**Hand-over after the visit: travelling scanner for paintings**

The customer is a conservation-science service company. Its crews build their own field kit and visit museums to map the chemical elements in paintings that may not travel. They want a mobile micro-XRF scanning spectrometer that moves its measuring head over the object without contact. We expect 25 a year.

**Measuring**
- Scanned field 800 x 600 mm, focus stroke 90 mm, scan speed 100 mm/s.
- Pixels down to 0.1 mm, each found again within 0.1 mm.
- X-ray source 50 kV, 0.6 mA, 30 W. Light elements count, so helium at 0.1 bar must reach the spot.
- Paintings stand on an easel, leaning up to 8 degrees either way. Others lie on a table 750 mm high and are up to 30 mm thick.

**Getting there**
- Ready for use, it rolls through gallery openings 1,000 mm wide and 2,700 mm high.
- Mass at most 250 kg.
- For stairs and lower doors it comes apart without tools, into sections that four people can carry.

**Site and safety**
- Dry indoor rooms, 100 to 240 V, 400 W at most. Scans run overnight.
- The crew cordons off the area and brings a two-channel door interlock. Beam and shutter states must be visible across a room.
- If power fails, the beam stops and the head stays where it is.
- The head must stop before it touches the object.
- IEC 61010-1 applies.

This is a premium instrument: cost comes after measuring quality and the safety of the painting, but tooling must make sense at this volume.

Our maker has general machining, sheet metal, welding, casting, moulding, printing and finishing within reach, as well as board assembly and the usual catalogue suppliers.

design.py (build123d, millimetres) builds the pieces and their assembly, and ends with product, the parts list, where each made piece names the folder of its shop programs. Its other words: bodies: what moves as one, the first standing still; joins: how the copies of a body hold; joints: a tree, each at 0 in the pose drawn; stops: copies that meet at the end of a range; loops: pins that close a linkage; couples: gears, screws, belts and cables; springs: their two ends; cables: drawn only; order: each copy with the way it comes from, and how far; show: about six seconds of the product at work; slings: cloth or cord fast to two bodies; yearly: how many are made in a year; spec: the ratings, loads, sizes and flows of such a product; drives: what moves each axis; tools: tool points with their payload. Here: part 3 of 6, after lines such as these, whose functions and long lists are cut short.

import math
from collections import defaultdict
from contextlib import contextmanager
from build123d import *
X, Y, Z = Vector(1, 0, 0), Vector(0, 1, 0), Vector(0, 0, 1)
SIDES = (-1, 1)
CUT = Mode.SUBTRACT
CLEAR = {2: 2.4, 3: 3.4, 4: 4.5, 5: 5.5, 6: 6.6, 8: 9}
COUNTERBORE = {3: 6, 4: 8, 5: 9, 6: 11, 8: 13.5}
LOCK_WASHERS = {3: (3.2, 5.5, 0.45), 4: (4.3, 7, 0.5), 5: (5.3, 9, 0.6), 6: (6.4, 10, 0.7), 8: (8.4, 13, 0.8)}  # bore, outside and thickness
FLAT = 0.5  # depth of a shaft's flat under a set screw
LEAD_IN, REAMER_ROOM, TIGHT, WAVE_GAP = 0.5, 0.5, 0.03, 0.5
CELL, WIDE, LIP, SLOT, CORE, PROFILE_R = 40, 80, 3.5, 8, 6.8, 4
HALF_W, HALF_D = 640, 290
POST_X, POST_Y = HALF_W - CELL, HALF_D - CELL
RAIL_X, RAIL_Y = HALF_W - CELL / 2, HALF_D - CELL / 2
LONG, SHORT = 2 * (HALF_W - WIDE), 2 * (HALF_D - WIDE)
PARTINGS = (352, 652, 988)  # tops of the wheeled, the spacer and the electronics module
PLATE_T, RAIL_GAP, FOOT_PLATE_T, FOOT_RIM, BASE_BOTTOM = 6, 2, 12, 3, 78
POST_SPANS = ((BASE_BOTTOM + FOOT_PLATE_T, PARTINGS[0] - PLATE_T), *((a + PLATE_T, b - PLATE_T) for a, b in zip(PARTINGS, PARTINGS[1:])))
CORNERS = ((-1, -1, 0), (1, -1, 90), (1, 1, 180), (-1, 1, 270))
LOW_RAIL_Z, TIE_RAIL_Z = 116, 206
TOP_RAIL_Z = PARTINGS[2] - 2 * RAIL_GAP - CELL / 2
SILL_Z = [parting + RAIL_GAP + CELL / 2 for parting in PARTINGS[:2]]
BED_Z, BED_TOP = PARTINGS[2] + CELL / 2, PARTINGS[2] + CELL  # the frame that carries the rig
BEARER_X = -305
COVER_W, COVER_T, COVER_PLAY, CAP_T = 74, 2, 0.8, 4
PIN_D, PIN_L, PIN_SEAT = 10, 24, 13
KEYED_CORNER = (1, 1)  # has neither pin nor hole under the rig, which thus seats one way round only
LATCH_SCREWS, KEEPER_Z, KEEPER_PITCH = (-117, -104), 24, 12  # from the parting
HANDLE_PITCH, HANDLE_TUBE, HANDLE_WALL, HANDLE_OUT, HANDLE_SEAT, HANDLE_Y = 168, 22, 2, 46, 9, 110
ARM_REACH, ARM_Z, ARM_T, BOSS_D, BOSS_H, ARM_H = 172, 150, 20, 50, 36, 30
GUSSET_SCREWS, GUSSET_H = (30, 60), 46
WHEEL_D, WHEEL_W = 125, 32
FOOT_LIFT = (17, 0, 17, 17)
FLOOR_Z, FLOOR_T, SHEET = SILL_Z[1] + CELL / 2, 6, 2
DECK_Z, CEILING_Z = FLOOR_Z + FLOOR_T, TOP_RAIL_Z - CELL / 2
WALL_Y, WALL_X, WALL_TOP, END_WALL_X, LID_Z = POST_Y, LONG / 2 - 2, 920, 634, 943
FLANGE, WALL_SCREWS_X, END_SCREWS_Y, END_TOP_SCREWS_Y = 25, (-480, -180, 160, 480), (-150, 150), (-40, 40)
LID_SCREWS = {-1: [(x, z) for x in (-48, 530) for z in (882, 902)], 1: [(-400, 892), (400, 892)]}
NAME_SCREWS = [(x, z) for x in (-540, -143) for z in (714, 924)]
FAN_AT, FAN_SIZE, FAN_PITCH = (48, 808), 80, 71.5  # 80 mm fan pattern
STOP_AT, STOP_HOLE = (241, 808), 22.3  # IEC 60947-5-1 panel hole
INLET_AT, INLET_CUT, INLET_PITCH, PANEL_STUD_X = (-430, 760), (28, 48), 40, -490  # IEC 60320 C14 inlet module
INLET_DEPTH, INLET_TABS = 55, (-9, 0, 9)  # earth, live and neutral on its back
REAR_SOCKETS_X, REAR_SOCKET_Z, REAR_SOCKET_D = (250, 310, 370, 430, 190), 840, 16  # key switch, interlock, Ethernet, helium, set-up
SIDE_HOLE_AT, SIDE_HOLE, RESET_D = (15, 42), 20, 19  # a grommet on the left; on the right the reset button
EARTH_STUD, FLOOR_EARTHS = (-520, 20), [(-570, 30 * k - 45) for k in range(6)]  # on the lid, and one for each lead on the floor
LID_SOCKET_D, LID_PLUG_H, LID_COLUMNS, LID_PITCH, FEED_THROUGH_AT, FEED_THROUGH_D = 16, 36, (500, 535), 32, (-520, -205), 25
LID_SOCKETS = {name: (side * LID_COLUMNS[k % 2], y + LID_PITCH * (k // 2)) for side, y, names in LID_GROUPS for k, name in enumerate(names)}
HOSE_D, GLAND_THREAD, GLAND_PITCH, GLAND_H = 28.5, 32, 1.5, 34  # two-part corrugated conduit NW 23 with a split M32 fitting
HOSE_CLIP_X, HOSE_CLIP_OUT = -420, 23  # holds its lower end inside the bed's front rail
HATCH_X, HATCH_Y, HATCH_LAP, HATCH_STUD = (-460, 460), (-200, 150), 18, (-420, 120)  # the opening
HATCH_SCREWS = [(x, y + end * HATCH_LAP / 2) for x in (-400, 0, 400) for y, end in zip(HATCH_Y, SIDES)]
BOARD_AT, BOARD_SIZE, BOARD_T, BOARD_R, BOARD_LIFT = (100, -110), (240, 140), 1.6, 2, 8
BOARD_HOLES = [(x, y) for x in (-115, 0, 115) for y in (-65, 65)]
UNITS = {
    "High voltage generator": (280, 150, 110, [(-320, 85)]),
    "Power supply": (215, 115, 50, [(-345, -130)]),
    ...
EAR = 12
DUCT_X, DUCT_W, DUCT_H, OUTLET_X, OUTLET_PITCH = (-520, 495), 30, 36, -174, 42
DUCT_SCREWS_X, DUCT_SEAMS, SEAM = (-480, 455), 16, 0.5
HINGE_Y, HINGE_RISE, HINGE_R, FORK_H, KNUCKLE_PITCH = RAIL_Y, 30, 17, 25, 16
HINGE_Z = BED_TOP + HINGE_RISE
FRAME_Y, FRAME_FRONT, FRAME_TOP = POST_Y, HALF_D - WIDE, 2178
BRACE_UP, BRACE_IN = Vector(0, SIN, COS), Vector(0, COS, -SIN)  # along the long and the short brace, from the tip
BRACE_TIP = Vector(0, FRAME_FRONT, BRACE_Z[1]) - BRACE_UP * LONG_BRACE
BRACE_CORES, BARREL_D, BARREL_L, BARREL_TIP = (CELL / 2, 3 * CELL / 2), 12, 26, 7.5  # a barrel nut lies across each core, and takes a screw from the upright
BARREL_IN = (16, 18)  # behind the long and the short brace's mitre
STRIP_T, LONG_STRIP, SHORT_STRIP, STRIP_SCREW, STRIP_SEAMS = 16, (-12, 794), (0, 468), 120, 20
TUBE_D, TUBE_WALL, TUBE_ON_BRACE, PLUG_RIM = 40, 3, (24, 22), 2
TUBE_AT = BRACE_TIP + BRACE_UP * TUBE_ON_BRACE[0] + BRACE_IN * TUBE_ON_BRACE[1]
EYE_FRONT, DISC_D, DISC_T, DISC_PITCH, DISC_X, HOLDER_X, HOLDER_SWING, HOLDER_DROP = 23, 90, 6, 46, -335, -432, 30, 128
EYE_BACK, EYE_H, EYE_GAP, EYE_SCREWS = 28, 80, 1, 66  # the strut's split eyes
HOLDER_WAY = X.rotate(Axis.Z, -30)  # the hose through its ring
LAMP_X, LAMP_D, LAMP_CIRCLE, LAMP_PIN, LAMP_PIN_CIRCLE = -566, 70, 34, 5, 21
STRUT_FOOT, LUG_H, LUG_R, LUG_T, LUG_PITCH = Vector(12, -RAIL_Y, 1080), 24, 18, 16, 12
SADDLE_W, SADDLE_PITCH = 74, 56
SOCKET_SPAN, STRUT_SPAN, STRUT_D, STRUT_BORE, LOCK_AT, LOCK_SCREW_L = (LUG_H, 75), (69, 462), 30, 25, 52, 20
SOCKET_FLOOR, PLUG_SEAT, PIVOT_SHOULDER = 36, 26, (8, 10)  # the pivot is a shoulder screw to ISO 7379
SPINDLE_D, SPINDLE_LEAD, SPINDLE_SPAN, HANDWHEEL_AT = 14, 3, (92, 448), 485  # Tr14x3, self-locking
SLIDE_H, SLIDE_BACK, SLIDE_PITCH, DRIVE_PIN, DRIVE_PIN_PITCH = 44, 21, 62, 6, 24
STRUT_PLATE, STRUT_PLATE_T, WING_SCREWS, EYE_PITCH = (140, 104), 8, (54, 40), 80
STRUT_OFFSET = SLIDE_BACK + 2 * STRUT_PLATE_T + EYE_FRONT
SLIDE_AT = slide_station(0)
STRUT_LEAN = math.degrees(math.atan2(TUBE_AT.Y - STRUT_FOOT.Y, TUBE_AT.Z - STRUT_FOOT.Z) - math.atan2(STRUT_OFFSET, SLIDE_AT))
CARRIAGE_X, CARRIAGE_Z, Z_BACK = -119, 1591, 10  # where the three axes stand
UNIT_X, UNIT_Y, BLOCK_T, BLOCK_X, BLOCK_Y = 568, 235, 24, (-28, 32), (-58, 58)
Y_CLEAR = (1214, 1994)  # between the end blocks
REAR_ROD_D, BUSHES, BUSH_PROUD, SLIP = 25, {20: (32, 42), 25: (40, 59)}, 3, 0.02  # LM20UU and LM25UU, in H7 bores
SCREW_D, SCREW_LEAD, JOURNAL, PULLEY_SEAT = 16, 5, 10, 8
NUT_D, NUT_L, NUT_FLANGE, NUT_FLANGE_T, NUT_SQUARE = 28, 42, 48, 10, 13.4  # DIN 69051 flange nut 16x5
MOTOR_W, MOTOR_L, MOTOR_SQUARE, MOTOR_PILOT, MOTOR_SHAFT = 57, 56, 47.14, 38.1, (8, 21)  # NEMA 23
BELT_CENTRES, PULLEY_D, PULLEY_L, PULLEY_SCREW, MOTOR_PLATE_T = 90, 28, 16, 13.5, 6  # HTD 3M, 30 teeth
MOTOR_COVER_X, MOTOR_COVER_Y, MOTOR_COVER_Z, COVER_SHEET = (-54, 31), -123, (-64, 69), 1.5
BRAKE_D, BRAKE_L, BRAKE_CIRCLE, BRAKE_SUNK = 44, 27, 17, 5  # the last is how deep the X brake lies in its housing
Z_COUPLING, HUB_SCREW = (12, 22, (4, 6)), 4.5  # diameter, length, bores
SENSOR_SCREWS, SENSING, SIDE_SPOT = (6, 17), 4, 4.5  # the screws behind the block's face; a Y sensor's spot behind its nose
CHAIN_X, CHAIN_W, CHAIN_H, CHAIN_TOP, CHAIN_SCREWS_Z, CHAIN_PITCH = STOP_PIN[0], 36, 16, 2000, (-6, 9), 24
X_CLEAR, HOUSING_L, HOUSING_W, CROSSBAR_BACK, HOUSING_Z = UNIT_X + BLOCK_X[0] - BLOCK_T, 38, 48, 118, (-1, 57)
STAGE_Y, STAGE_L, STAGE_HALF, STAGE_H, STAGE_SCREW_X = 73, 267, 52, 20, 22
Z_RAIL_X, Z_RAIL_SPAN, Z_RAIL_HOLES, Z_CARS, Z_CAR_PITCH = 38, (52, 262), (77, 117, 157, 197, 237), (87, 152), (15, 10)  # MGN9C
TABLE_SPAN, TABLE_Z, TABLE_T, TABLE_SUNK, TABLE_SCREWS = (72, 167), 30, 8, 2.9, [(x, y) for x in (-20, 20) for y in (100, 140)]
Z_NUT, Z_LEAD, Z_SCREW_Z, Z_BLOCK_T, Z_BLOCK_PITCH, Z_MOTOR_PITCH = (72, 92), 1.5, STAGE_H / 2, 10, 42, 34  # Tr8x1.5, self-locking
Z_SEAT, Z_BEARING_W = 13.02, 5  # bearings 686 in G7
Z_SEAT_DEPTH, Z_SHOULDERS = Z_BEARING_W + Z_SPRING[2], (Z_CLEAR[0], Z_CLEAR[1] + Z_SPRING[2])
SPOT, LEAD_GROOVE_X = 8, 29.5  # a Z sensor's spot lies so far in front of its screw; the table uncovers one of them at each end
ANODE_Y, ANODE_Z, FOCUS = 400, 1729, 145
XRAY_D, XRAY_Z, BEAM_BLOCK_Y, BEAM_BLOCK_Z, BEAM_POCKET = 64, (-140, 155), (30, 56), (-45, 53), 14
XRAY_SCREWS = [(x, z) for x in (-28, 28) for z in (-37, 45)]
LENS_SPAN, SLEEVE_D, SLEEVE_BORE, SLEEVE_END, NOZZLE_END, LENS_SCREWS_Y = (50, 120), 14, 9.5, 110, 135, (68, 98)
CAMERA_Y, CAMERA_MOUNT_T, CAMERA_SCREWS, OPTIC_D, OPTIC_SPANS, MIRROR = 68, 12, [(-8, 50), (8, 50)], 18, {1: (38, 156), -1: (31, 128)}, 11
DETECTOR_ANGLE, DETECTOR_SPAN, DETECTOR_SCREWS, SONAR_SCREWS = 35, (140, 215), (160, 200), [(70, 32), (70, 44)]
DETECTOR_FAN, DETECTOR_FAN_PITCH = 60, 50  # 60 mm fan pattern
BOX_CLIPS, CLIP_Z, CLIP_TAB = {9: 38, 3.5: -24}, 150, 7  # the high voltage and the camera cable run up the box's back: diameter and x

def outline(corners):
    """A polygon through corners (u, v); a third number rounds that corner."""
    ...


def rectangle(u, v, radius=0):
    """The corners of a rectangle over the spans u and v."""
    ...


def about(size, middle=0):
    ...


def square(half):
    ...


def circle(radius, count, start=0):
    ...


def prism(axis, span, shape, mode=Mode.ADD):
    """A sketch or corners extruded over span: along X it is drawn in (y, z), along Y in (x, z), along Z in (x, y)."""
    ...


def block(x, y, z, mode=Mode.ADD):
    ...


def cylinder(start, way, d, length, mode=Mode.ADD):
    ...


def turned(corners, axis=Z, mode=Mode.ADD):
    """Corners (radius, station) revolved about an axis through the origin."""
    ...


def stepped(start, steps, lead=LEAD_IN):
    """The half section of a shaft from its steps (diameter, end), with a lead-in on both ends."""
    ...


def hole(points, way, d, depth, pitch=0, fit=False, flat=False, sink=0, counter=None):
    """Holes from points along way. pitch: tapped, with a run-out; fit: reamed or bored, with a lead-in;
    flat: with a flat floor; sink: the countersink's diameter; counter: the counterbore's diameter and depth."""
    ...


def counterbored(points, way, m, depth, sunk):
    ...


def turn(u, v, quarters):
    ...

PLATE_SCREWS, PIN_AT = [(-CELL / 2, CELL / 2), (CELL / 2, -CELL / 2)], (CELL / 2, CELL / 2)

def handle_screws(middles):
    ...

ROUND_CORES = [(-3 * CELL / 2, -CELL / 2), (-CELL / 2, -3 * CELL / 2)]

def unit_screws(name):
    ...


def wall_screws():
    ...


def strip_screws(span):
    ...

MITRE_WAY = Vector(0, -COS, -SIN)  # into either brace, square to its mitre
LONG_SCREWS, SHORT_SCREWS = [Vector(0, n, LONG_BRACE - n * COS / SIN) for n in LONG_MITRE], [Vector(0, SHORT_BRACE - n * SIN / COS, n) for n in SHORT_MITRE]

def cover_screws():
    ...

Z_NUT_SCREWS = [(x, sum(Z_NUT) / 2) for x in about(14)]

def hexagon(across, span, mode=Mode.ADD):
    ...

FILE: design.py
def make_latch():
    """Toggle latch, shut: the parting is y = 0, the face it is screwed to z = 0."""
    with BuildPart() as latch:
        prism(Z, (0, 2), rectangle(about(44), (-124, -86), 2))
        for side in SIDES:
            prism(X, (side * 20, side * 22), [(-122, 2), (-86, 2), (-86, 14, 5), (-100, 14, 5)])
            prism(X, (side * 16, side * 18), [(-110, 3, 2), (-90, 3, 2), (-20, 16), (17, 18), (17, 20), (-94, 20)])
            cylinder((side * 12, -30, 9), Y, 3, 43)
        prism(Z, (19, 21), rectangle(about(36), (-94, 19), 5))
        cylinder((-21, -93, 8), X, 6, 42)
        cylinder((-17, -30, 12), X, 7, 34)
        block(about(27), (11, 14), (3, 10.5))
        cylinder((0, -14, 21), Z, 15, 1.5)
        hole([(0, y, 0) for y in LATCH_SCREWS], Z, CLEAR[4], 2)
    return latch.part


def make_keeper():
    with BuildPart() as keeper:
        prism(Z, (0, 2), rectangle(about(42), (8, 33), 2))
        block(about(20), (8, 11), (2, 10))
        for side in SIDES:
            prism(X, (side * 19, side * 21), [(10, 2), (31, 2), (31, 4), (14, 10), (10, 10)])
        hole([(x, KEEPER_Z, 0) for x in about(KEEPER_PITCH)], Z, CLEAR[4], 2)
    return keeper.part


def make_foot_pad():
    with BuildPart() as pad:
        block(about(80), about(38), (0, 3))
        with BuildSketch(Plane.XY.offset(3)):
            Rectangle(80, 38)
        with BuildSketch(Plane.XY.offset(22)):
            Rectangle(46, 22)
        loft()
        hole([(0, 0, 22)], -Z, 12, 10)
    return pad.part


def make_foot_stem(m, start, collar, top):
    with BuildPart() as stem:
        cylinder((0, 0, start), Z, m, top - start)
        hexagon(m + 5, (collar, collar + 7))
    return stem.part


def make_leg_pad():
    with BuildPart() as pad:
        turned([(0, 0), (20, 0), (20, 5), (15, 15, 6), (7, 18), (4, 18), (4, 8), (0, 8)])
    return pad.part


def make_castor_head():
    with BuildPart() as head:
        turned([(0, -2), (6.1, -2), (6.1, -10), (20, -10), (20, 0), (6, 0), (6, 20), (0, 20)])
    return head.part


def make_castor_fork():
    """Its axle is the y axis."""
    top, inside = ARM_Z - 10.2 - WHEEL_D / 2, WHEEL_W / 2 + 0.5
    with BuildPart() as fork:
        for side in SIDES:
            prism(Y, (side * inside, side * (inside + 5)), [(-11, -12, 10), (11, -12, 10), (11, top), (-11, top)])
            cylinder((0, side * (inside + 5), 0), Y * -side, 6, 2, CUT)
        block(about(22), about(2 * inside), (top - 9, top))
        cylinder((0, -inside, 0), Y, 8, 2 * inside)
        cylinder((0, 0, top), Z, 12, 8)
    return fork.part


def make_wheel():
    r, w = WHEEL_D / 2, WHEEL_W / 2
    half = [(4.1, w), (12, w), (14, w - 3), (46, w - 3), (48, w), (r, w, 7)]
    with BuildPart() as wheel:
        turned(half + [(c[0], -c[1], *c[2:]) for c in half[::-1]], Y)
    return wheel.part


def make_grommet(seat, bore):
    with BuildPart() as grommet:
        r = seat / 2
        turned([(bore / 2, -2), (r + 3, -2, 1), (r + 3, 0), (r, 0), (r, SHEET), (r + 1.2, SHEET), (r - 0.5, SHEET + 2), (bore / 2, SHEET + 2)])
    return grommet.part


def make_hose_gland():
    """Two halves that lock on the hose's corrugations, drawn as one; its thread points to -z"""
    with BuildPart() as gland:
        hexagon(36, (0, 6))
        turned([(0, -11), (GLAND_THREAD / 2, -11), (GLAND_THREAD / 2, 6), (17, 6), (17, GLAND_H, 2), (0, GLAND_H)])
        hole([(0, 0, GLAND_H)], -Z, 26, GLAND_H + 11, counter=(HOSE_D + 0.2, GLAND_H - 10))
    return gland.part


def make_hose_clip():
    """A hinged ring that is snapped shut round the hose, which runs along x; its foot stands on z = 0."""
    with BuildPart() as clip:
        cylinder((-10, 0, HOSE_CLIP_OUT), X, HOSE_D + 7, 20)
        block(about(20), about(24), (0, 12))
        cylinder((-10, 0, HOSE_CLIP_OUT), X, HOSE_D + 0.2, 20, CUT)
        hole([(0, 0, 2 * HOSE_CLIP_OUT)], -Z, CLEAR[6], 2 * HOSE_CLIP_OUT, counter=(COUNTERBORE[6], 2 * HOSE_CLIP_OUT - 4))
    return clip.part


def make_cable_clip(d):
    """A P-clip; its screw is the z axis, and the cable runs along y."""
    reach, rise = d / 2 + CLIP_TAB, d / 2 + 1
    with BuildPart() as clip:
        block((-4, reach), about(10), (0, 2))
        cylinder((reach, -5, rise), Y, d + 2, 10)
        cylinder((reach, -5, rise), Y, d + 0.1, 10, CUT)
        hole([(0, 0, 0)], Z, CLEAR[3], 2)
    return clip.part


def make_lid_socket(d):
    """Its flange bears on z = 0; a nut holds it from below, and the plug is screwed on above."""
    with BuildPart() as socket:
        turned([(0, -14), (d / 2, -14), (d / 2, 0), (d / 2 + 3, 0), (d / 2 + 3, 3), (d / 2, 3), (d / 2, 11), (0, 11)])
    return socket.part


def make_lid_plug(d):
    with BuildPart() as plug:
        turned([(d / 2, 3), (d / 2 + 2, 3), (d / 2 + 2, 16), (d / 2, 17), (d / 2, LID_PLUG_H - 8), (d / 4 + 1, LID_PLUG_H), (0, LID_PLUG_H), (0, 12), (d / 2, 12)])
    return plug.part


def make_reset_button():
    r = RESET_D / 2
    with BuildPart() as button:
        turned([(0, -28), (r, -28), (r, 0), (r + 2, 0), (r + 1, 2), (7, 2), (7, 3), (0, 3)])
    return button.part

def make_cup_washer():
    with BuildPart() as washer:
        turned([(2.75, -2), (3.9, -2), (3.9, 0), (8, 0), (7, 1.8), (5.6, 1.8), (2.75, -1.05)])
    return washer.part


def make_fan(size, depth, pitch, screw, guards=()):
    """Axial fan in its frame, from z = 0 to depth, with a finger guard at each of these heights."""
    with BuildPart() as fan:
        prism(Z, (0, depth), rectangle(about(size), about(size), 3))
        cylinder((0, 0, 0), Z, size - 5, depth, CUT)
        cylinder((0, 0, 0), Z, 0.42 * size, depth)
        for u, v in ((size - 3, 3), (3, size - 3)):
            block(about(u), about(v), (depth - 2, depth))
        for z in guards:
            turned(rectangle(about(1, 0.34 * size), (z, z + 1)))
            with Locations((0, 0, z + 0.5)), PolarLocations(0, 4, angular_range=180):
                Box(size - 3, 2.5, 1)
        with PolarLocations(0.3 * size, 7), Locations((0, 0, depth / 2 - 1)):
            Box(0.25 * size, 0.55 * depth, 1, rotation=(40, 0, 0))
        hole([(*p, 0) for p in square(pitch / 2)], Z, screw, depth)
    return fan.part


def make_stop_button():
    with BuildPart() as button:
        turned([(0, -18), (11, -18), (11, 0), (15, 0), (15, 10), (12, 13), (12, 24), (20, 27), (20, 40, 4), (0, 42)])
    return button.part


def make_stop_block():
    with BuildPart() as contacts:
        block(about(30), about(40), (-45, 0))
        hole([(0, 0, 0)], -Z, 22, 17)
    return contacts.part


def make_inlet():
    with BuildPart() as inlet:
        prism(Z, (0, 2), rectangle(about(50), about(56), 4))
        block(about(INLET_CUT[0] - 1), about(INLET_CUT[1] - 1), (-INLET_DEPTH, 0))
        for x in INLET_TABS:
            block(about(0.8, x), about(6.3), (-INLET_DEPTH - 8, -INLET_DEPTH))
        block(about(22), (-20, -4), (-14, 2), CUT)
        block(about(14), (4, 18), (2, 6))
        hole([(x, 0, 2) for x in about(INLET_PITCH)], -Z, CLEAR[4], 2)
    return inlet.part


def make_panel_socket():
    with BuildPart() as socket:
        turned([(0, -28), (REAR_SOCKET_D / 2, -28), (REAR_SOCKET_D / 2, 0), (11, 0), (11, 4), (6, 6), (4, 6), (4, 0), (0, 0)])
    return socket.part


def make_unit(name):
    """A cased unit with two mounting ears, cooling slots and one long, open socket strip on top."""
    length, width, height, _ = UNITS[name]
    with BuildPart() as unit:
        prism(Z, (0, height), rectangle(about(length), about(width), 2))
        block(about(length - 6), about(width + 2 * EAR), (0, 2))
        block(about(length - 14), (-width / 2 + 4, -width / 2 + 16), (height, height + 10))
        block(about(length - 18), (-width / 2 + 6, -width / 2 + 14), (height + 3, height + 10), CUT)
        for k in range(3 if width > 60 else 0):
            block(about(length - 16), about(4, 14 * k), (height - 1.5, height), CUT)
        hole([(*p, 0) for p in unit_screws(name)], Z, CLEAR[4], 2)
    return unit.part


def make_pillar(height):
    with BuildPart() as pillar:
        hexagon(5.5, (0, height))
        cylinder((0, 0, 0), -Z, 3, 4)
        hole([(0, 0, height)], -Z, 3, height - 1.5)
    return pillar.part


def make_lever(m, stud):
    """Clamp lever; the stud points to -z, the arm to +x."""
    with BuildPart() as lever:
        turned([(0, -stud), (m / 2, -stud), (m / 2, 0), (7, 0), (7, 8), (9, 10), (9, 26, 3), (0, 26)])
        prism(Y, about(9), [(0, 12), (0, 25), (62, 38, 2), (63, 31, 2)])
    return lever.part


def make_wing_screw():
    half = [(7, 14), (25, 20, 3), (25, 32, 5), (14, 32, 4), (6, 25)]
    with BuildPart() as screw:
        turned([(0, -16), (3, -16), (3, 0), (7, 0), (7, 12), (9, 16), (9, 26, 2), (0, 26)])
        prism(Y, about(9), half + [(-c[0], *c[1:]) for c in half[::-1]])
    return screw.part


def make_knob(m, stud, d, neck):
    with BuildPart() as knob:
        turned([(0, -stud), (m / 2, -stud), (m / 2, 0), (0.32 * d, 0), (0.32 * d, neck), (d / 2, neck + 1), (d / 2, neck + 13, 2), (0, neck + 13)])
    return knob.part


def make_handwheel():
    with BuildPart() as wheel:
        turned([(5, 0), (13, 0), (15, 15), (50, 19, 3), (50, 31, 4), (40, 31, 2), (38, 25), (5, 25)])
        for side in SIDES:
            prism(Z, (10, 32), rectangle(about(44), (side * 17, side * 32), 7), CUT)
        cylinder((42, 0, 30), Z, 9, 4)
        with Locations((42, 0, 33)):
            Cone(8, 11, 50, align=(Align.CENTER, Align.CENTER, Align.MIN))
        hole([(-16, 0, 8)], X, 5, 12)
    return wheel.part


def make_spindle():
    with BuildPart() as spindle:
        turned(stepped(SPINDLE_SPAN[0] - 6, [(JOURNAL, SPINDLE_SPAN[0]), (SPINDLE_D, SPINDLE_SPAN[1]), (JOURNAL, HANDWHEEL_AT + 24)]))
        block((-JOURNAL, FLAT - JOURNAL / 2), about(JOURNAL), (HANDWHEEL_AT + 2, HANDWHEEL_AT + 24), CUT)  # for the handwheel's set screw
    return spindle.part


def make_spindle_nut():
    with BuildPart() as nut:
        turned(rectangle((SPINDLE_D / 2 + 0.05, STRUT_BORE / 2 - 0.5), about(40)))
        hole([(-PLUG_SEAT / 2, 0, z) for z in about(DRIVE_PIN_PITCH)], X, DRIVE_PIN, 5)
    return nut.part


def make_hose_holder():
    """A ring on the cross tube, a ball joint, and a second ring for the hose, which hangs toward -z."""
    drop = -HOLDER_DROP
    with BuildPart() as holder:
        turned([(TUBE_D / 2, -13), (27, -13), (27, -9), (37, -9, 2), (37, 9, 2), (27, 9), (27, 13), (TUBE_D / 2, 13)], X)
        prism(X, about(20), rectangle(about(26), (30, 48), 3))
        cylinder((0, 0, -33), -Z, 16, 62)
        prism(Z, (-80, -50), rectangle(about(40), about(56), 12))
        block(about(2), about(60), (-80, -50), CUT)
        cylinder((0, 0, -50), -Z, 30, 30)
        cylinder(Z * drop - HOLDER_WAY * 11, HOLDER_WAY, 74, 22)
        cylinder((0, 0, drop - 30), -Z, 20, 18)
        cylinder(Z * drop - HOLDER_WAY * 11, HOLDER_WAY, 46, 22, CUT)
    return holder.part


def make_lamp_base():
    with BuildPart() as base:
        turned([(0, 0), (50, 0), (50, 6, 4), (44, 9), (0, 9)])
        hole([(*p, 9) for p in circle(LAMP_CIRCLE, 3)], -Z, CLEAR[4], 9, counter=(8, 4))
        hole([(*p, 9) for p in circle(LAMP_PIN_CIRCLE, 3, 60)], -Z, LAMP_PIN + 0.2, 9)  # drilled for the pins of its second seat
    return base.part


def make_lamp_body():
    with BuildPart() as body:
        turned([(0, 0), (32, 0, 3), (LAMP_D / 2, 31), (0, 31)])
    return body.part


def make_lamp_light(height):
    r = LAMP_D / 2
    with BuildPart() as light:
        turned([(0, 0), (r + 1, 0), (r + 1, 12), (r, 12), (r, height - 10), (r - 1, height - 9), (r - 1, height, 1.5), (0, height)])
    return light.part


def make_bushing(rod):
    """With its wiper and snap ring, which bears on z = 0."""
    (d, length), bore = BUSHES[rod], rod / 2 + 0.01
    with BuildPart() as bushing:
        turned([(bore, BUSH_PROUD - length), (d / 2, BUSH_PROUD - length), (d / 2, 0), (d / 2 + 1.5, 0), (d / 2 + 1.5, 1.6), (d / 2 - 1, BUSH_PROUD), (bore, BUSH_PROUD)])
    return bushing.part


def make_ball_screw(clear, fixed, floating):
    """Runs from the fixed bearing's face at z = 0 to the floating one's; the ends are (diameter, length) outward.
    The seats of pulley and brake have a flat toward -x."""
    collar, r = 6, SCREW_D / 2
    turns = int((clear - 2 * collar) // SCREW_LEAD)
    thread = [c for k in range(turns) for c in ((r, collar + k * SCREW_LEAD), (r - 1.3, collar + (k + 0.5) * SCREW_LEAD))]
    ends, seats = [], []
    for steps, start, way in ((fixed, 0, -1), (floating, clear, 1)):
        corners = [(6.5, start - way * collar), (6.5, start)]
        for d, length in steps:
            corners += [(d / 2, start), (d / 2, start + way * length)]
            seats += [(start, start + way * length)] * (d == PULLEY_SEAT)
            start += way * length
        ends.append([*corners, (0, start)])
    with BuildPart() as screw:
        turned([*ends[0][::-1], *thread, (r, collar + turns * SCREW_LEAD), *ends[1]])
        for span in seats:
            block((-PULLEY_SEAT, FLAT - PULLEY_SEAT / 2), about(PULLEY_SEAT), span, CUT)
    return screw.part


def make_ball_nut():
    """Its flange bears on z = 0; the flats look along y."""
    with BuildPart() as nut:
        cylinder((0, 0, 0), Z, NUT_FLANGE, NUT_FLANGE_T)
        block(about(NUT_FLANGE), about(40), (0, NUT_FLANGE_T), Mode.INTERSECT)
        cylinder((0, 0, 0), -Z, NUT_D, NUT_L - NUT_FLANGE_T)
        hole([(0, 0, NUT_FLANGE_T)], -Z, SCREW_D + 0.1, NUT_L)
        hole([(*p, 0) for p in square(NUT_SQUARE)], Z, CLEAR[5], NUT_FLANGE_T)
    return nut.part


def make_motor():
    """Stepper with its encoder; the flange's face is z = 0, the shaft leaves toward +z."""
    a, b = MOTOR_W / 2, 18.5
    with BuildPart() as motor:
        prism(Z, (-5, 0), rectangle((-a, a), (-a, a), 4))
        prism(Z, (-MOTOR_L, -5), [turn(*c, k) for k in range(4) for c in ((a, -b), (a, b), (b, b))])
        cylinder((0, 0, -MOTOR_L), -Z, 44, 16)
        cylinder((0, 0, 0), Z, MOTOR_PILOT, 1.6)
        hole([(0, 0, 1.6)], -Z, MOTOR_SHAFT[0] + 0.1, 12)
        hole([(*p, 0) for p in square(MOTOR_SQUARE / 2)], -Z, CLEAR[4], 5)
    return motor.part


def make_shaft(d, length, flat):
    """The turning part of a motor or solenoid, as far as it shows; flat: the length of a flat for a set screw, toward -y."""
    with BuildPart() as shaft:
        turned(stepped(-10, [(d, length)], 0.3))
        block(about(d), (-d, FLAT - d / 2), (length - flat, length), CUT)
    return shaft.part


def make_pulley():
    r = PULLEY_D / 2
    with BuildPart() as pulley:
        turned([(PULLEY_SEAT / 2, 0), (r + 2, 0), (r + 2, 1), (r, 1), (r, 10.4), (r + 2, 10.4), (r + 2, 11), (9, 11), (9, PULLEY_L), (PULLEY_SEAT / 2, PULLEY_L)])
        hole([(9, 0, PULLEY_SCREW)], -X, 4, 6)
    return pulley.part


def make_belt(centres):
    with BuildSketch() as loop:
        SlotCenterToCenter(centres, PULLEY_D + 3, rotation=90)
        SlotCenterToCenter(centres, PULLEY_D, rotation=90, mode=CUT)
    with BuildPart() as belt:
        prism(Z, (1.2, 10.2), loop.sketch)
    return belt.part


def make_coupling(d, length, bores):
    with BuildPart() as coupling:
        turned([(bores[0] / 2, 0), (d / 2, 0), (d / 2, 0.35 * length), (0.42 * d, length / 2), (d / 2, 0.65 * length), (d / 2, length), (bores[1] / 2, length), (bores[1] / 2, length / 2), (bores[0] / 2 - 0.5, length / 2), (bores[0] / 2, length / 2 - 0.5)])
        hole([(d / 2, 0, z) for z in (HUB_SCREW, length - HUB_SCREW)], -X, 3, d / 2)
    return coupling.part


def make_brake_hub():
    with BuildPart() as hub:
        turned(rectangle((PULLEY_SEAT / 2, 8), (0, BRAKE_L)))
        hole([(8, 0, HUB_SCREW)], -X, 3, 8)
    return hub.part


def make_brake():
    with BuildPart() as brake:
        turned([(8.1, 0), (BRAKE_D / 2, 0), (BRAKE_D / 2, BRAKE_L, 1), (8.1, BRAKE_L)])
        hole([(*p, BRAKE_L) for p in circle(BRAKE_CIRCLE, 3)], -Z, CLEAR[3], BRAKE_L, counter=(6, 4))
    return brake.part


def make_sensor(proud):
    """Lies on z = 0; its nose stands proud of the block's face, which is y = 0."""
    with BuildPart() as sensor:
        prism(Z, (0, 16), rectangle(about(18), (-proud, 22), 1))
        block(about(6), (3 - proud, 1), (13, 16), CUT)
        hole([(0, y, 16) for y in SENSOR_SCREWS], -Z, CLEAR[3], 16, counter=(6, 2))
    return sensor.part


def make_scale_rod():
    with BuildPart() as scale:
        turned(stepped(-X_CLEAR - 12, [(8, X_CLEAR - 45), (13, X_CLEAR - 1), (8, X_CLEAR + 12)]), X)
    return scale.part


def make_chain():
    """The energy chain, from its foot on the motor cover (y = 0, z = 0) over its bend down to the carriage."""
    foot = Y_CLEAR[0] + cover_screws()[0][1]
    gap = BLOCK_Y[0] - SHEET - MOTOR_COVER_Y
    r = gap / 2 + CHAIN_H / 2
    middle, top, end = gap - r, CHAIN_TOP - foot - r, CARRIAGE_Z + CHAIN_SCREWS_Z[1] + 12 - foot

    def band(outer, inner):
        with BuildSketch() as sketch:
            with Locations((middle, top)):
                Circle(outer)
                Circle(inner, mode=CUT)
                Rectangle(2 * r, r, align=(Align.CENTER, Align.MAX), mode=CUT)
            add([outline(rectangle((middle - outer, middle - inner), (10, top))), outline(rectangle((middle + inner, middle + outer), (end, top)))])
        return sketch.sketch

    with BuildPart() as chain:
        prism(X, about(CHAIN_W), band(r, r - CHAIN_H))
        block(about(CHAIN_W), (-3, 0), (-8, 10))
        block(about(CHAIN_W), (gap - 3, gap), (end - 34, end))
        block(about(CHAIN_W + 20), (-CHAIN_H - 3, 0), (66, 82))
        prism(X, about(CHAIN_W - 6), band(r - 2, r - CHAIN_H + 2), CUT)
        with Locations(*[(0, -CHAIN_H, z) for z in range(100, int(top), CHAIN_PITCH)]):
            Box(CHAIN_W, 2, 2, mode=CUT)
        hole([(x - CHAIN_X, 0, 0) for x, _ in cover_screws()], -Y, CLEAR[3], 3)
        hole([(0, gap, CARRIAGE_Z + z - foot) for z in CHAIN_SCREWS_Z], -Y, CLEAR[4], 3)
    return chain.part


def z_rail_section(play):
    half = [(4.5 + play, 0), (4.5 + play, 3), (3.7 + play, 4), (4.5 + play, 5), (4.5 + play, 6.5 + play)]
    return half + [(-x, z) for x, z in half[::-1]]


def make_z_rail():
    with BuildPart() as rail:
        prism(Y, Z_RAIL_SPAN, z_rail_section(0))
        counterbored([(0, y, 6.5) for y in range(Z_RAIL_SPAN[0] + 5, Z_RAIL_SPAN[1], 20)], -Z, 3, 6.5, 3.5)
    return rail.part


def make_z_car():
    with BuildPart() as car:
        block(about(20), about(29), (2, TABLE_Z - STAGE_H))
        prism(Y, about(29), z_rail_section(0.02), CUT)
        hole([(u, v, TABLE_Z - STAGE_H) for u in about(Z_CAR_PITCH[0]) for v in about(Z_CAR_PITCH[1])], -Z, 3, 3.45)
    return car.part


def make_z_screw():
    with BuildPart() as screw:
        turned(stepped(28, [(6, Z_SHOULDERS[0]), (8, Z_SHOULDERS[1]), (6, Z_SHOULDERS[1] + Z_BEARING_W)], 0.3), Y)
        block(about(6), (28, 38), (3 - FLAT, 3), CUT)  # for the coupling's set screw
    return screw.part


def make_z_nut():
    with BuildPart() as nut:
        block(about(24), Z_NUT, (2, TABLE_Z))
        hole([(0, Z_NUT[0], Z_SCREW_Z)], Y, 8.1, Z_NUT[1] - Z_NUT[0])
        hole([(*p, TABLE_Z) for p in Z_NUT_SCREWS], -Z, 3, 8)
    return nut.part


def make_z_motor():
    """Round gear motor with encoder and hand knob; its flange bears on z = 0."""
    with BuildPart() as motor:
        prism(Z, (-3, 0), rectangle(about(42), about(19), 3))
        turned([(0, 2), (5, 2), (5, 0), (12, 0), (12, -46), (5, -46), (5, -49), (10, -49), (10, -56), (2, -56), (2, -54), (0, -54)])
        cylinder((0, 0, -38), -X, 13, 32)
        cylinder((-26, 8, -38), -Y, 14, 28)
        hole([(0, 0, 2)], -Z, 4.1, 12.2)
        hole([(x, 0, 0) for x in about(Z_MOTOR_PITCH)], -Z, CLEAR[3], 3)
    return motor.part


def make_z_sensor():
    height = TABLE_Z - STAGE_H - 1.5
    with BuildPart() as sensor:
        block(about(8), (-SPOT - 3, 5), (0, height))
        counterbored([(0, 0, height)], -Z, 3, height, height - 5)
    return sensor.part


def make_plug(m, thread, d, height, bore=0):
    """A round screwed-in socket or fitting; its thread points to -z."""
    with BuildPart() as plug:
        turned([(bore / 2, -thread), (m / 2, -thread), (m / 2, 0), (d / 2, 0), (d / 2, height - 3), (d / 2 + 1, height - 3), (d / 2 + 1, height), (bore / 2, height)])
    return plug.part


def make_xray_tube():
    r, (bottom, top), face = XRAY_D / 2, XRAY_Z, BEAM_BLOCK_Y[0]
    ribs = [c for z in range(85, 130, 12) for c in ((r, z), (r - 2, z), (r - 2, z + 3), (r, z + 3))]
    with BuildPart() as tube:
        turned([(0, bottom), (r, bottom, 2), *ribs, (r, top, 2), (8, top), (8, top - 20), (0, top - 20)])
        block(about(72), (face - 8, face), BEAM_BLOCK_Z)
        block(about(72), (face, r + 1), (BEAM_BLOCK_Z[0] - 1, BEAM_BLOCK_Z[1] + 1), CUT)
        hole([(0, face, 0)], -Y, 14, 4)
        hole([(x, face, z) for x, z in XRAY_SCREWS], -Y, 4, 8)
    return tube.part


def make_small_motor(is_round, screws, shaft):
    """The filter wheel's stepper or the shutter's solenoid; the face is z = 0."""
    with BuildPart() as motor:
        if is_round:
            cylinder((0, 0, 0), -Z, 18, 20)
        else:
            prism(Z, (-30, 0), rectangle(about(20), about(20), 1.5))
            cylinder((0, 0, 0), Z, 15, 1.5)
        hole([(0, 0, 1.5)], -Z, shaft + 0.1, 11.7)
        hole([(*p, 0) for p in screws], -Z, 2, 2.6)
    return motor.part


def make_disc(d, t):
    with BuildPart() as disc:
        cylinder((0, 0, 0), Z, d, t)
    return disc.part


def make_lens():
    """The glass capillary bundle, barrel-shaped, with one long land for the centring screws."""
    (start, end), (first, second) = LENS_SPAN, LENS_SCREWS_Y
    with BuildPart() as lens:
        turned([(0, start), (3.5, start), (4.2, first - 5), (4.2, second + 4), (3.4, end - 10, 30), (2.2, end), (0, end)], Y)
    return lens.part


def make_optic(start, end):
    """A camera's lens barrel. The mirror in its lower end looks through a slanted window at the focus."""
    r, mirror = OPTIC_D / 2, Z * (start + MIRROR)
    aim = (Y * (FOCUS - CAMERA_Y) - mirror).normalized()
    with BuildPart() as optic:
        turned([(0, start), (r, start), (r, end - 34), (r - 3, end - 34), (r - 3, end - 19), (r, end - 19), (r, end), (6, end), (6, end + 5), (0, end + 5)])
        cylinder((0, 0, end - 52), Vector(-1, -1, 0), 7, r + 2)
        hole([mirror + aim * 14], -aim, 7, 9)
    return optic.part


def make_camera():
    with BuildPart() as camera:
        prism(Z, (0, 30), rectangle(about(29), about(29), 1.5))
        block((-15, -3), (-6, 8), (30, 50))
        cylinder((-9, 1, 50), Z, 7, 8)
        hole([(0, 0, 0)], Z, 12, 6)
    return camera.part


def make_detector():
    """Looks along +y at the focus, which is the origin; the tower holds the preamplifier."""
    near, far = -DETECTOR_SPAN[0], -DETECTOR_SPAN[1]
    with BuildPart() as detector:
        block(about(64), (far, near), about(60))
        with BuildSketch(Plane.XY.offset(30)), Locations((0, (far + near) / 2 - 4)):
            Rectangle(64, near - far + 8)
        with BuildSketch(Plane.XY.offset(100)), Locations((0, near - 24)):
            Rectangle(50, 42)
        loft()
        prism(Z, (100, 105), rectangle(about(26), about(9, near - 32), 2))
        for x in about(33):
            cylinder((x, near - 32, 100), Z, 5, 7)
        for z in about(57):
            with Locations((0, far + 15, z)), GridLocations(4.5, 0, 13, 1):
                Box(2, 30, 3, mode=CUT)
        hole([(x, far - 8, 40) for x in about(36)], Y, 3.5, 12)
        turned([(0, near), (12, near), (12, near + 14), (9, near + 14), (9, -42), (7, -36), (7, -28), (5, -24), (0, -24)], Y)
        hole([(0, -d, -30) for d in DETECTOR_SCREWS], Z, 4, 10)
        hole([(u, far, v) for u, v in square(DETECTOR_FAN_PITCH / 2)], Y, 3, 8)
    return detector.part


def make_sonar():
    """Ultrasonic guard; hangs from z = 0 and looks along +y."""
    with BuildPart() as sonar:
        block(about(16), (-12, 12), (-26, 0))
        cylinder((0, 12, -17), Y, 18, 44)
        cylinder((0, -12, -17), -Y, 12, 14)
        hole([(0, y, 0) for y in about(SONAR_SCREWS[1][1] - SONAR_SCREWS[0][1])], -Z, 3, 11)
    return sonar.part


# ---------------------------------------------------------------- where each copy goes, on which body, and in which order

PLACES, BODIES, JOINS, NAMED = defaultdict(list), defaultdict(list, base=[]), [], {}
STEPS, FRAMES, MOVERS = [[]], [Location()], ["base"]


def at(point, z=Z, x=None):
    return Location(Plane(origin=point, x_dir=x, z_dir=z))


def heading(way):
    """A direction of the present frame, in the product's."""
    return [round(v, 6) + 0.0 for v in Plane(FRAMES[-1]).from_local_coords(way) - FRAMES[-1].position]


@contextmanager
def within(frame=Location(), body=None):
    FRAMES.append(FRAMES[-1] * frame)
    MOVERS.append(body or MOVERS[-1])
    yield
    FRAMES.pop()
    MOVERS.pop()


def step(names, way, travel):
    STEPS[-1].append({"put": names, "from": heading(way), "travel": travel})
    return names


@contextmanager
def group(name, way, travel):
    """What is put inside is built aside, and then comes in as one."""
    NAMED[name] = NAMED.get(name, 0) + 1
    name = f"{name} {NAMED[name]}"
    STEPS.append([])
    yield
    steps = STEPS.pop()
    STEPS[-1].append({"group": name, "steps": steps})
    step([f"@{name}"], way, travel)


def place(name, places, body=None):
    places = places if isinstance(places, list) else [places]
    names = [f"{name}-{len(PLACES[name]) + k + 1}" for k in range(len(places))]
    PLACES[name] += [FRAMES[-1] * p for p in places]
    BODIES[body or MOVERS[-1]] += names
    return names


def put(name, places, way=Z, travel=60, body=None):
    return step(place(name, places, body), way, travel)


def join(names, others, how):
    JOINS.extend([a, b, how] for a, b in zip(names, others if len(others) > 1 else others * len(names)))
    return names


def screw(head, m, length, points, way, sunk=0, body=None):
    """Screws that bear at points and point along way; sunk is how deep their heads lie."""
    return put(f"{head} screw M{m}x{length}", [at(p, -way) for p in points], -way, length + sunk + 5, body)


def locked_screw(head, m, length, points, way, sunk=0):
    """Screws that clamp too little to stay tight by their stretch, each on a serrated lock washer."""
    put(f"Lock washer M{m}", [at(p, -way) for p in points], -way, sunk + 10)
    return screw(head, m, length, [Vector(p) - way * LOCK_WASHERS[m][2] for p in points], way, sunk)


def slot_nuts(m, points, inward, along, travel):
    return put(f"Slot nut M{m}", [at(Vector(p) + inward * LIP, inward, along) for p in points], along, travel)


def bearing(size, where, way, travel, turns_with):
    outer, inner = place(f"Bearing {size} outer ring", where), place(f"Bearing {size} inner ring", where, turns_with)
    step(outer + inner, way, travel)
    return outer, inner


def rail_screws(length, cores):
    """The heads stand off a rail's ends, to slide down the slots that it meets."""
    for side in SIDES:
        locked_screw("Button", 8, 20, [Vector(core) + X * (side * (length / 2 + LIP)) for core in cores], X * -side)


def handle(where):
    """where: its middle, on the face, with x along it."""
    with within(where):
        with group("handle", Z, 80):
            put("Handle tube", Pos(0, 0, HANDLE_OUT))
            for side in SIDES:
                put("Handle end", at((side * HANDLE_PITCH / 2, 0, 0), Z, X * side), X * side, 30)
        screw("Cap", 6, 20, [(x, 0, HANDLE_SEAT) for x in about(HANDLE_PITCH)], -Z, 55)


def end_frame(side, z):
    """The frame of an end rail: x along it, -y outward."""
    return Pos(side * RAIL_X, 0, z) * Rot(0, 0, 90 * side)


def lay_end_rail(side, z, way, panel_nuts=()):
    """It comes from way; the nuts for a panel lie in its opposite face."""
    with within(end_frame(side, z)):
        put("End rail", Pos(), way, 20)
        slot_nuts(6, [(x, -CELL / 2, 0) for x in handle_screws((-HANDLE_Y, HANDLE_Y))], Y, X, SHORT)
        if panel_nuts:
            slot_nuts(6, [X * x - way * (CELL / 2) for x in panel_nuts], way, X, SHORT)
        rail_screws(SHORT, [(0, 0, 0)])


def lay_end_handles(z):
    for side in SIDES:
        for y in (-HANDLE_Y, HANDLE_Y):
            handle(at((side * HALF_W, y, z), X * side, Y))


def lay_rail(name, where, way, travel, cores=((0, 0, 0),), length=LONG):
    with group("rail", way, travel), within(where):
        put(name, Pos())
        rail_screws(length, cores)


def lay_round_rails(module):
    top, cores = PARTINGS[module] - RAIL_GAP, [(0, *core) for core in ROUND_CORES]
    for side in SIDES:
        lay_rail("Long round rail", Pos(0, side * SHORT / 2, top) * Rot(0, 0, 90 + 90 * side), Z, 100, cores)
        lay_rail("Short round rail", Pos(side * LONG / 2, 0, top) * Rot(0, 0, 90 * side), Z, 100, cores, SHORT)


MODULES = ("Wheeled", "Spacer", "Top")


def post_frames(module):
    return [Pos(x * POST_X, y * POST_Y, POST_SPANS[module][0]) * Rot(0, 0, angle) for x, y, angle in CORNERS]


def lay_post_ends(module, posts, unpinned=None):
    """Covers, plates and locating pins."""
    height, frames, name = POST_SPANS[module][1] - POST_SPANS[module][0], post_frames(module), MODULES[module]
    faces = [Pos(0, -CELL), Pos(-CELL, 0) * Rot(0, 0, -90)]
    ends = [(f * Pos(*p)).position for f in frames for p in PLATE_SCREWS]
    if module:
        put("Parting plate", [f * at((0, 0, 0), -Z, Y) for f in frames], -Z, 20)
        put("Plate sleeve", [at(p, -Z) for p in ends], -Z, 15)
    else:
        put("Foot plate", [f * Pos(0, 0, -FOOT_PLATE_T) for f in frames], -Z, 20)
    screw("Sunk", 8, 16 if module else 25, [p - Z * (PLATE_T if module else FOOT_PLATE_T) for p in ends], Z)
    put(f"{name} post cover", [f * faces[k % 2] for k, f in enumerate(frames)], Z, height + 30)
    put(f"{name} latch cover", [f * faces[1 - k % 2] for k, f in enumerate(frames)], Z, height + 30)
    pinned = [k for k, corner in enumerate(CORNERS) if corner[:2] != unpinned]
    join(put(f"Dowel {PIN_D}x{PIN_L}", [frames[k] * Pos(*PIN_AT, height - PIN_SEAT) for k in pinned], Z, 20), [posts[k] for k in pinned], "press")
    put("Parting plate", [f * Pos(0, 0, height) for f in frames], Z, 20)
    put("Plate sleeve", [Pos(p + Z * height) for p in ends], Z, 15)
    screw("Sunk", 8, 16, [p + Z * (height + PLATE_T) for p in ends], -Z)


CASTORS = {f"{'front' if y < 0 else 'rear'} {'left' if x < 0 else 'right'}": (x, y) for x, y, _ in CORNERS}


def castor_at(x, y):
    return Vector(x * (LONG / 2 - ARM_REACH), y * RAIL_Y, WHEEL_D / 2)


def lay_wheeled_module():
    posts = put("Wheeled post", post_frames(0))
    lay_round_rails(0)
    lay_rail("Tie rail", Pos(0, RAIL_Y, TIE_RAIL_Z), -Z, 160)
    for x, y in CASTORS.values():
        with group("castor arm", -Z, 120), within(at((x * LONG / 2, y * RAIL_Y, ARM_Z), Z, X * -x)):
            put("Castor arm", Pos())
            put("Gusset", Pos(), -Z, 20)
            screw("Cap", 6, 40, [(u, 0, ARM_H - 7) for u in GUSSET_SCREWS[:1]], -Z, 7)
            screw("Cap", 6, 35, [(u, 0, ARM_H - 7) for u in GUSSET_SCREWS[1:]], -Z, 7)
            locked_screw("Button", 8, 20, [(-LIP, 0, ARM_H / 2), (-LIP, 0, LOW_RAIL_Z - ARM_Z)], X)
    for side in SIDES:
        with within(Pos(side * POST_X, 0, LOW_RAIL_Z) * Rot(0, 0, 90 * side)), group("low rail", -Z, 70):
            put("Low end rail", Pos())
            slot_nuts(6, [(x, -CELL, 0) for x in handle_screws((-HANDLE_Y, HANDLE_Y))], Y, X, SHORT)
            rail_screws(SHORT, [(0, y, 0) for y in about(CELL)])
    lay_post_ends(0, posts)
    lay_end_handles(LOW_RAIL_Z)
    for (x, y, _), lift in zip(CORNERS, FOOT_LIFT):
        with within(Pos(x * POST_X, y * POST_Y)), group("foot", -Z, 60):
            step(place("Foot pad", Pos(0, 0, lift)) + place("Foot stem", Pos(0, 0, lift)), Z, 60)
            put("Thin nut M12", Pos(0, 0, BASE_BOTTOM - 6), Z, 60)
    for name, (x, y) in CASTORS.items():
        centre = castor_at(x, y)
        step(place("Castor head", Pos(centre.X, centre.Y, ARM_Z)) + place("Castor fork", Pos(centre), f"{name} fork") + place("Castor wheel", Pos(centre), f"{name} wheel"), -Z, 40)


def lay_spacer_module():
    posts = put("Spacer post", post_frames(1))
    lay_round_rails(1)
    lay_rail("Sill rail", Pos(0, -RAIL_Y, SILL_Z[0]) * Rot(0, 180, 0), -Z, 60)
    lay_rail("Wide sill rail", Pos(0, POST_Y, SILL_Z[0]) * Rot(0, 0, 180), -Z, 60, [(0, y, 0) for y in about(CELL)])
    for side in SIDES:
        with group("end rail", -Z, 120):
            lay_end_rail(side, SILL_Z[0], -Z)
    lay_post_ends(1, posts)
    lay_end_handles(SILL_Z[0])


def lay_earth(where):
    with within(where):
        put("Earth washer", Pos(), Z, 10)
        put("Earth lug", Pos(0, 0, 0.5), Z, 10)
        screw("Button", 4, 8, [(0, 0, 1.3)], -Z)


def lay_earth_stud(where):
    """On the inner face of a sheet, where its coat is masked."""
    with within(where):
        screw("Button", 4, 8, [(0, 0, -SHEET)], Z)
        for name, z in (("Earth washer", 0), ("Earth lug", 0.5), ("Thin nut M4", 1.3)):
            put(name, Pos(0, 0, z), Z, 12)


def lay_board(name, holes, lift):
    put(f"Pillar M3x{lift}", [Pos(*p) for p in holes], Z, 12)
    put(name, Pos(0, 0, lift), Z, 40)
    screw("Button", 3, 5, [(*p, lift + BOARD_T) for p in holes], -Z)


def lay_front_panel():
    put("Front panel", Pos())
    fan = Vector(FAN_AT[0], SHEET, FAN_AT[1] - DECK_Z)
    put("Cabinet fan", at(fan, Y, X), Y, 30)
    locked_screw("Button", 4, 12, [fan + Vector(u, -SHEET, v) for u, v in square(FAN_PITCH / 2)], Y)
    with within(at((STOP_AT[0], 0, STOP_AT[1] - DECK_Z), -Y, X)):
        put("Stop disc", Pos(), Z, 10)
        put("Stop button", Pos(0, 0, 1), Z, 25)
        put("Stop contact block", Pos(0, 0, -SHEET), -Z, 25)
    pillars = [Vector(x, 0, z - DECK_Z) for x, z in NAME_SCREWS]
    put("Panel pillar", [at(p, -Y) for p in pillars], -Y, 10)
    locked_screw("Button", 5, 12, [p + Y * SHEET for p in pillars], -Y)


def lay_rear_panel():
    put("Rear panel", Pos())
    with within(at((INLET_AT[0], 0, INLET_AT[1] - DECK_Z), Y, X)):
        put("Mains inlet", Pos(), Z, 70)
        screw("Button", 4, 8, [(x, 0, 2) for x in about(INLET_PITCH)], -Z)
        put("Thin nut M4", [at((x, 0, -SHEET), -Z, Y) for x in about(INLET_PITCH)], -Z, 10)
    lay_earth_stud(at((PANEL_STUD_X, -SHEET, INLET_AT[1] - DECK_Z), -Y, Z))
    for name, x in zip(REAR_SOCKETS, REAR_SOCKETS_X):
        put(name, at((x, 0, REAR_SOCKET_Z - DECK_Z), Y), Y, 35)
    put("Socket nut", [at((x, -SHEET, REAR_SOCKET_Z - DECK_Z), -Y) for x in REAR_SOCKETS_X], -Y, 35)


REAR_SOCKETS = ("Key switch", "Interlock socket", "Ethernet socket", "Helium inlet", "Set-up socket")


def side_hole(side):
    return Vector(side * END_WALL_X, -side * SIDE_HOLE_AT[0], DECK_Z + SIDE_HOLE_AT[1])


def lid_fittings():
    """Socket, nut and plug, and where they stand."""
    return (
        ("Lid socket", "Socket nut", "Lid plug", [p for name, p in LID_SOCKETS.items() if name != "helium"]),
        ("Helium coupling", "Socket nut", "Helium plug", [LID_SOCKETS["helium"]]),
        ("High voltage socket", "High voltage socket nut", "High voltage lid plug", [FEED_THROUGH_AT]),
    )


def lay_floor():
    with within(Pos(0, 0, DECK_Z)):
        put("Floor", Pos(0, 0, -FLOOR_T))
        for name, (*_, places) in UNITS.items():
            put(name, [Pos(*p) for p in places], Z, 30)
            locked_screw("Cap", 4, 8, [(x + u, y + v, 2) for x, y in places for u, v in unit_screws(name)], -Z)
        for point in FLOOR_EARTHS:
            lay_earth(Pos(*point))
        with within(Pos(*BOARD_AT)):
            lay_board("Control board", BOARD_HOLES, BOARD_LIFT)


def lay_end_wall(side):
    """Panel and lower rail are screwed to the floor, the upper rail to the panel, and all go down between the posts with the floor."""
    lay_end_rail(side, SILL_Z[1], -Z, END_SCREWS_Y)
    panel = put("End panel", at((side * END_WALL_X, 0, DECK_Z), Z, X * -side), Z, 20)
    screw("Button", 6, 20, [(side * RAIL_X, y, DECK_Z + SHEET) for y in END_SCREWS_Y], -Z)
    lay_end_rail(side, TOP_RAIL_Z, Z, END_TOP_SCREWS_Y)
    locked_screw("Button", 6, 12, [(side * RAIL_X, y, CEILING_Z - SHEET) for y in END_TOP_SCREWS_Y], Z)
    return panel

def lay_electronics_module():
    posts = put("Top post", post_frames(2))
    with group("sill", -Z, 60), within(Pos(0, 0, SILL_Z[1])):
        put("Sill rail", [Pos(0, -RAIL_Y), Pos(0, RAIL_Y) * Rot(180, 0, 0)])
        lay_rail("Bearer", Pos(BEARER_X, 0) * Rot(0, 0, 90), -X, 320, [(0, y, 0) for y in about(CELL)], 2 * POST_Y)
        rail_screws(LONG, [(0, y, 0) for y in (-RAIL_Y, RAIL_Y)])
    with group("chassis", Z, 350):
        lay_floor()
        panels = [panel for side in SIDES for panel in lay_end_wall(side)]
    for side, lay in zip(SIDES, (lay_front_panel, lay_rear_panel)):
        with within(Pos(0, side * WALL_Y, DECK_Z)), group("wall", Z, 320):
            lay()
    put("Earth washer", [Pos(*p, DECK_Z + SHEET) for p in wall_screws()], Z, 10)
    screw("Cap", 4, 8, [(*p, DECK_Z + SHEET + 0.5) for p in wall_screws()], -Z)
    join(put("Panel grommet", at(side_hole(-1), X), -X, 10), panels[:1], "snap")
    put("Reset button", at(side_hole(1), X), X, 35)
    put("Reset button nut", at(side_hole(1) - X * SHEET, -X), -X, 35)
    for side in SIDES:
        lay_rail("Long rail", Pos(0, side * RAIL_Y, TOP_RAIL_Z) * Rot(0, 0, 90 + 90 * side), Z, 60)
    with group("lid", Z, 130):
        lid = put("Lid", Pos(0, 0, LID_Z))
        for side in SIDES:
            join(put("Clinch nut M4", [at((x, side * (WALL_Y - 2 * SHEET), z), Y * -side) for x, z in LID_SCREWS[side]], Y * -side, 10), lid, "press")
        join(put("Clinch nut M4", [at((*p, LID_Z - SHEET), -Z) for p in HATCH_SCREWS], -Z, 10), lid, "press")
        for fitting, nut, _, places in lid_fittings():
            put(fitting, [Pos(*p, LID_Z) for p in places], Z, 20)
            put(nut, [at((*p, LID_Z - SHEET), -Z) for p in places], -Z, 20)
        lay_earth_stud(at((*EARTH_STUD, LID_Z - SHEET), -Z, Y))
    with group("hatch", Z, 60):
        put("Hatch", Pos(0, 0, LID_Z))
        lay_earth_stud(at((*HATCH_STUD, LID_Z), -Z, -Y))
    locked_screw("Button", 4, 8, [(*p, LID_Z + SHEET) for p in HATCH_SCREWS], -Z)
    for side in SIDES:
        locked_screw("Button", 4, 8, [(x, side * WALL_Y, z) for x, z in LID_SCREWS[side]], Y * -side)
    put("Name panel", Pos(0, -HALF_D, DECK_Z), -Y, 20)
    put("Cup washer", [at((x, -HALF_D, z), -Y) for x, z in NAME_SCREWS], -Y, 10)
    screw("Sunk", 5, 16, [(x, -HALF_D - 1.8, z) for x, z in NAME_SCREWS], Y)
    lay_post_ends(2, posts, KEYED_CORNER)
    lay_end_handles(SILL_Z[1])
    lay_end_handles(TOP_RAIL_Z)


def lay_latches(module):
    for x, y, _ in CORNERS:
        with within(at((x * (HALF_W + COVER_T), y * POST_Y, PARTINGS[module]), X * x, Y * x)):
            seat = -COVER_T if module == 2 else 0
            put("Latch keeper", Pos(0, 0, seat), Z, 20)
            screw("Button", 4, 10 if module == 2 else 12, [(u, KEEPER_Z, seat + 2) for u in about(KEEPER_PITCH)], -Z)
            put("Toggle latch", Pos(), Z, 30)
            screw("Button", 4, 12, [(0, v, 2) for v in LATCH_SCREWS], -Z, 10)


def lay_bed():
    """The frame that lies on the base and carries the rig's hinges and the strut's foot."""
    with within(Pos(0, 0, BED_Z)):
        put("Bed front rail", Pos(0, -RAIL_Y))
        slot_nuts(6, [(x, -HALF_D, 0) for x in about(SADDLE_PITCH, STRUT_FOOT.X)], Y, X, LONG)
        slot_nuts(6, [(HOSE_CLIP_X, -POST_Y, 0)], -Y, -X, LONG / 4)
        put("Hose clip", at((HOSE_CLIP_X, -POST_Y, 0), Y, X), Y, 20)
        screw("Button", 6, 16, [(HOSE_CLIP_X, 4 - POST_Y, 0)], -Y, 2 * HOSE_CLIP_OUT)
        ends = []
        for side in SIDES:
            with group("bed end", X * side, 30), within(Pos(side * POST_X, 0)):
                ends += put(f"{HAND[side]} bed end", Pos())
                slot_nuts(6, [(side * CELL, y, 0) for y in handle_screws([0])], X * -side, Y, 2 * HALF_D)
                for end in SIDES:
                    put("Slot plate", at((side * (CELL - LIP), end * POST_Y, 0), X * -side, Y * -side), Y * end, 60)
            locked_screw("Cap", 8, 20, [(side * (LONG / 2 + LIP), -RAIL_Y, 0)], X * -side, WIDE)
        with group("bed rear", Y, 100):
            put("Bed rear rail", Pos(0, POST_Y) * Rot(0, 0, 180))
            slot_nuts(6, [(x, FRAME_FRONT, 0) for x in DUCT_SCREWS_X], Y, X, LONG)
        for side, end in zip(SIDES, ends):
            locked_screw("Cap", 8, 20, [(side * (LONG / 2 + LIP), y, 0) for y in about(CELL, POST_Y)], X * -side, WIDE)
            with group("knuckle", Z, 30), within(Pos(side * RAIL_X, HINGE_Y, HINGE_Z - BED_Z)):
                knuckle = put("Hinge knuckle", Pos())
                join(put("Hinge bush", Pos(), X, 25), knuckle, "press")
            locked_screw("Cap", 6, 16, [(side * RAIL_X, y, CELL / 2 - LIP) for y in about(KNUCKLE_PITCH, HINGE_Y)], Z, CELL)
            for way in SIDES:
                join(put("End cap 80x40", at((side * POST_X, way * (HALF_D - CAP_T), 0), Y * way, X), Y * way, 15), [end], "press")
            handle(at((side * HALF_W, 0, 0), X * side, Y))
        put("Cable duct", Pos(DUCT_X[0], FRAME_FRONT), -Y, 20)
        put("Hose rest", Pos(OUTLET_X, FRAME_FRONT - DUCT_W), -Y, 20)
        screw("Button", 6, 12, [(x, FRAME_FRONT - LIP, 0) for x in DUCT_SCREWS_X], Y, DUCT_W)
        screw("Button", 4, 10, [(x, FRAME_FRONT - DUCT_W - 4, 0) for x in about(OUTLET_PITCH, OUTLET_X)], Y, 8)
        with within(Pos(STRUT_FOOT.X, STRUT_FOOT.Y)):
            with group("saddle", Z, 50):
                put("Saddle", Pos())
                put("Pivot lug", Pos(0, 0, STRUT_FOOT.Z - BED_Z) * Rot(0, 0, 180), Z, 20)
                screw("Cap", 5, 30, [(-LUG_T / 2, y, CELL / 2 + 10) for y in about(LUG_PITCH)], Z, 50)
            screw("Cap", 6, 25, [(x, 6.5 - CELL, 0) for x in about(SADDLE_PITCH)], Y, 7)


HAND = {-1: "Left", 1: "Right"}
STRUT, CRANK = Pos(STRUT_FOOT) * Rot(-STRUT_LEAN, 0, 0), Rot(0, 0, 110)


def lay_brace(side):
    with within(at(BRACE_TIP + X * (side * RAIL_X), BRACE_UP, X)):
        put(f"{HAND[side]} long brace", Pos())
        put(f"{HAND[side]} short brace", Pos(0, WIDE), Y, 30)
        locked_screw("Cap", 8, 20, [(0, WIDE - LIP, z) for z in BRACE_CORES], Y, WIDE)
        barrels = [p + MITRE_WAY * BARREL_IN[0] for p in LONG_SCREWS] + [p + MITRE_WAY * BARREL_IN[1] + Y * WIDE for p in SHORT_SCREWS]
        put("Barrel nut M6", [at(p, MITRE_WAY, X * -side) for p in barrels], X * -side, 35)
        strip = put("Long strip", Pos(), -Y, 20)
        locked_screw("Cap", 4, 8, [(0, -2.5, z) for z in strip_screws(LONG_STRIP)], Y, STRIP_T)
        put("Short strip", at((0, 0, 0), Y, -X), -Z, 20)
        locked_screw("Cap", 4, 8, [(0, y, -2.5) for y in strip_screws(SHORT_STRIP)], Z, STRIP_T)
        join(put("Strip cap", Pos(0, 0, LONG_STRIP[0]), -Z, 15), strip, "press")


def lay_cross_tube():
    with within(Pos(TUBE_AT)):
        tube = put("Cross tube", Pos())
        with group("lamp seat", -X, 320), within(Pos(DISC_X, 0)):
            put("Locked tube eye", Pos())
            with within(at((0, -EYE_FRONT, 0), -Y, X)):
                disc = put("Lamp disc", Pos(), Z, 10)
                screw("Sunk", 6, 16, [(0, y, DISC_T) for y in about(DISC_PITCH)], -Z)
                join(put(f"Dowel {LAMP_PIN}x20", [Pos(*p) for p in circle(LAMP_PIN_CIRCLE, 3, 60)], Z, 15), disc, "press")
        screw("Set", 6, 8, [(DISC_X, EYE_BACK, 0)], -Y)
        join(put("Hose holder", Pos(HOLDER_X, 0) * Rot(HOLDER_SWING, 0, 0), -X, 240), tube, "clamp")
    with within(STRUT * Pos(0, STRUT_OFFSET, SLIDE_AT), "slide"):
        face, eyes = -EYE_FRONT - STRUT_PLATE_T, [Pos(x, 0) for x in about(EYE_PITCH)]
        with group("swivel", -Y, 40):
            put("Swivel plate", Pos(0, face))
            put("Tube eye", eyes, Y, 20)
            screw("Sunk", 6, 16, [(x, face, z) for x in about(EYE_PITCH) for z in about(DISC_PITCH)], Y)
        put("Eye shoe", eyes, Y, 30)
        seats = [Vector(x, EYE_BACK, z) for x in about(EYE_PITCH) for z in about(EYE_SCREWS)]
        put("Wave washer M6", [at(p, Y) for p in seats], Y, 10)
        screw("Cap", 6, 40, [p + Y * WAVE_GAP for p in seats], -Y)
    for side in SIDES:
        join(put("Tube plug", at(TUBE_AT + X * (side * POST_X), X * -side), X * side, 35), tube, "press")
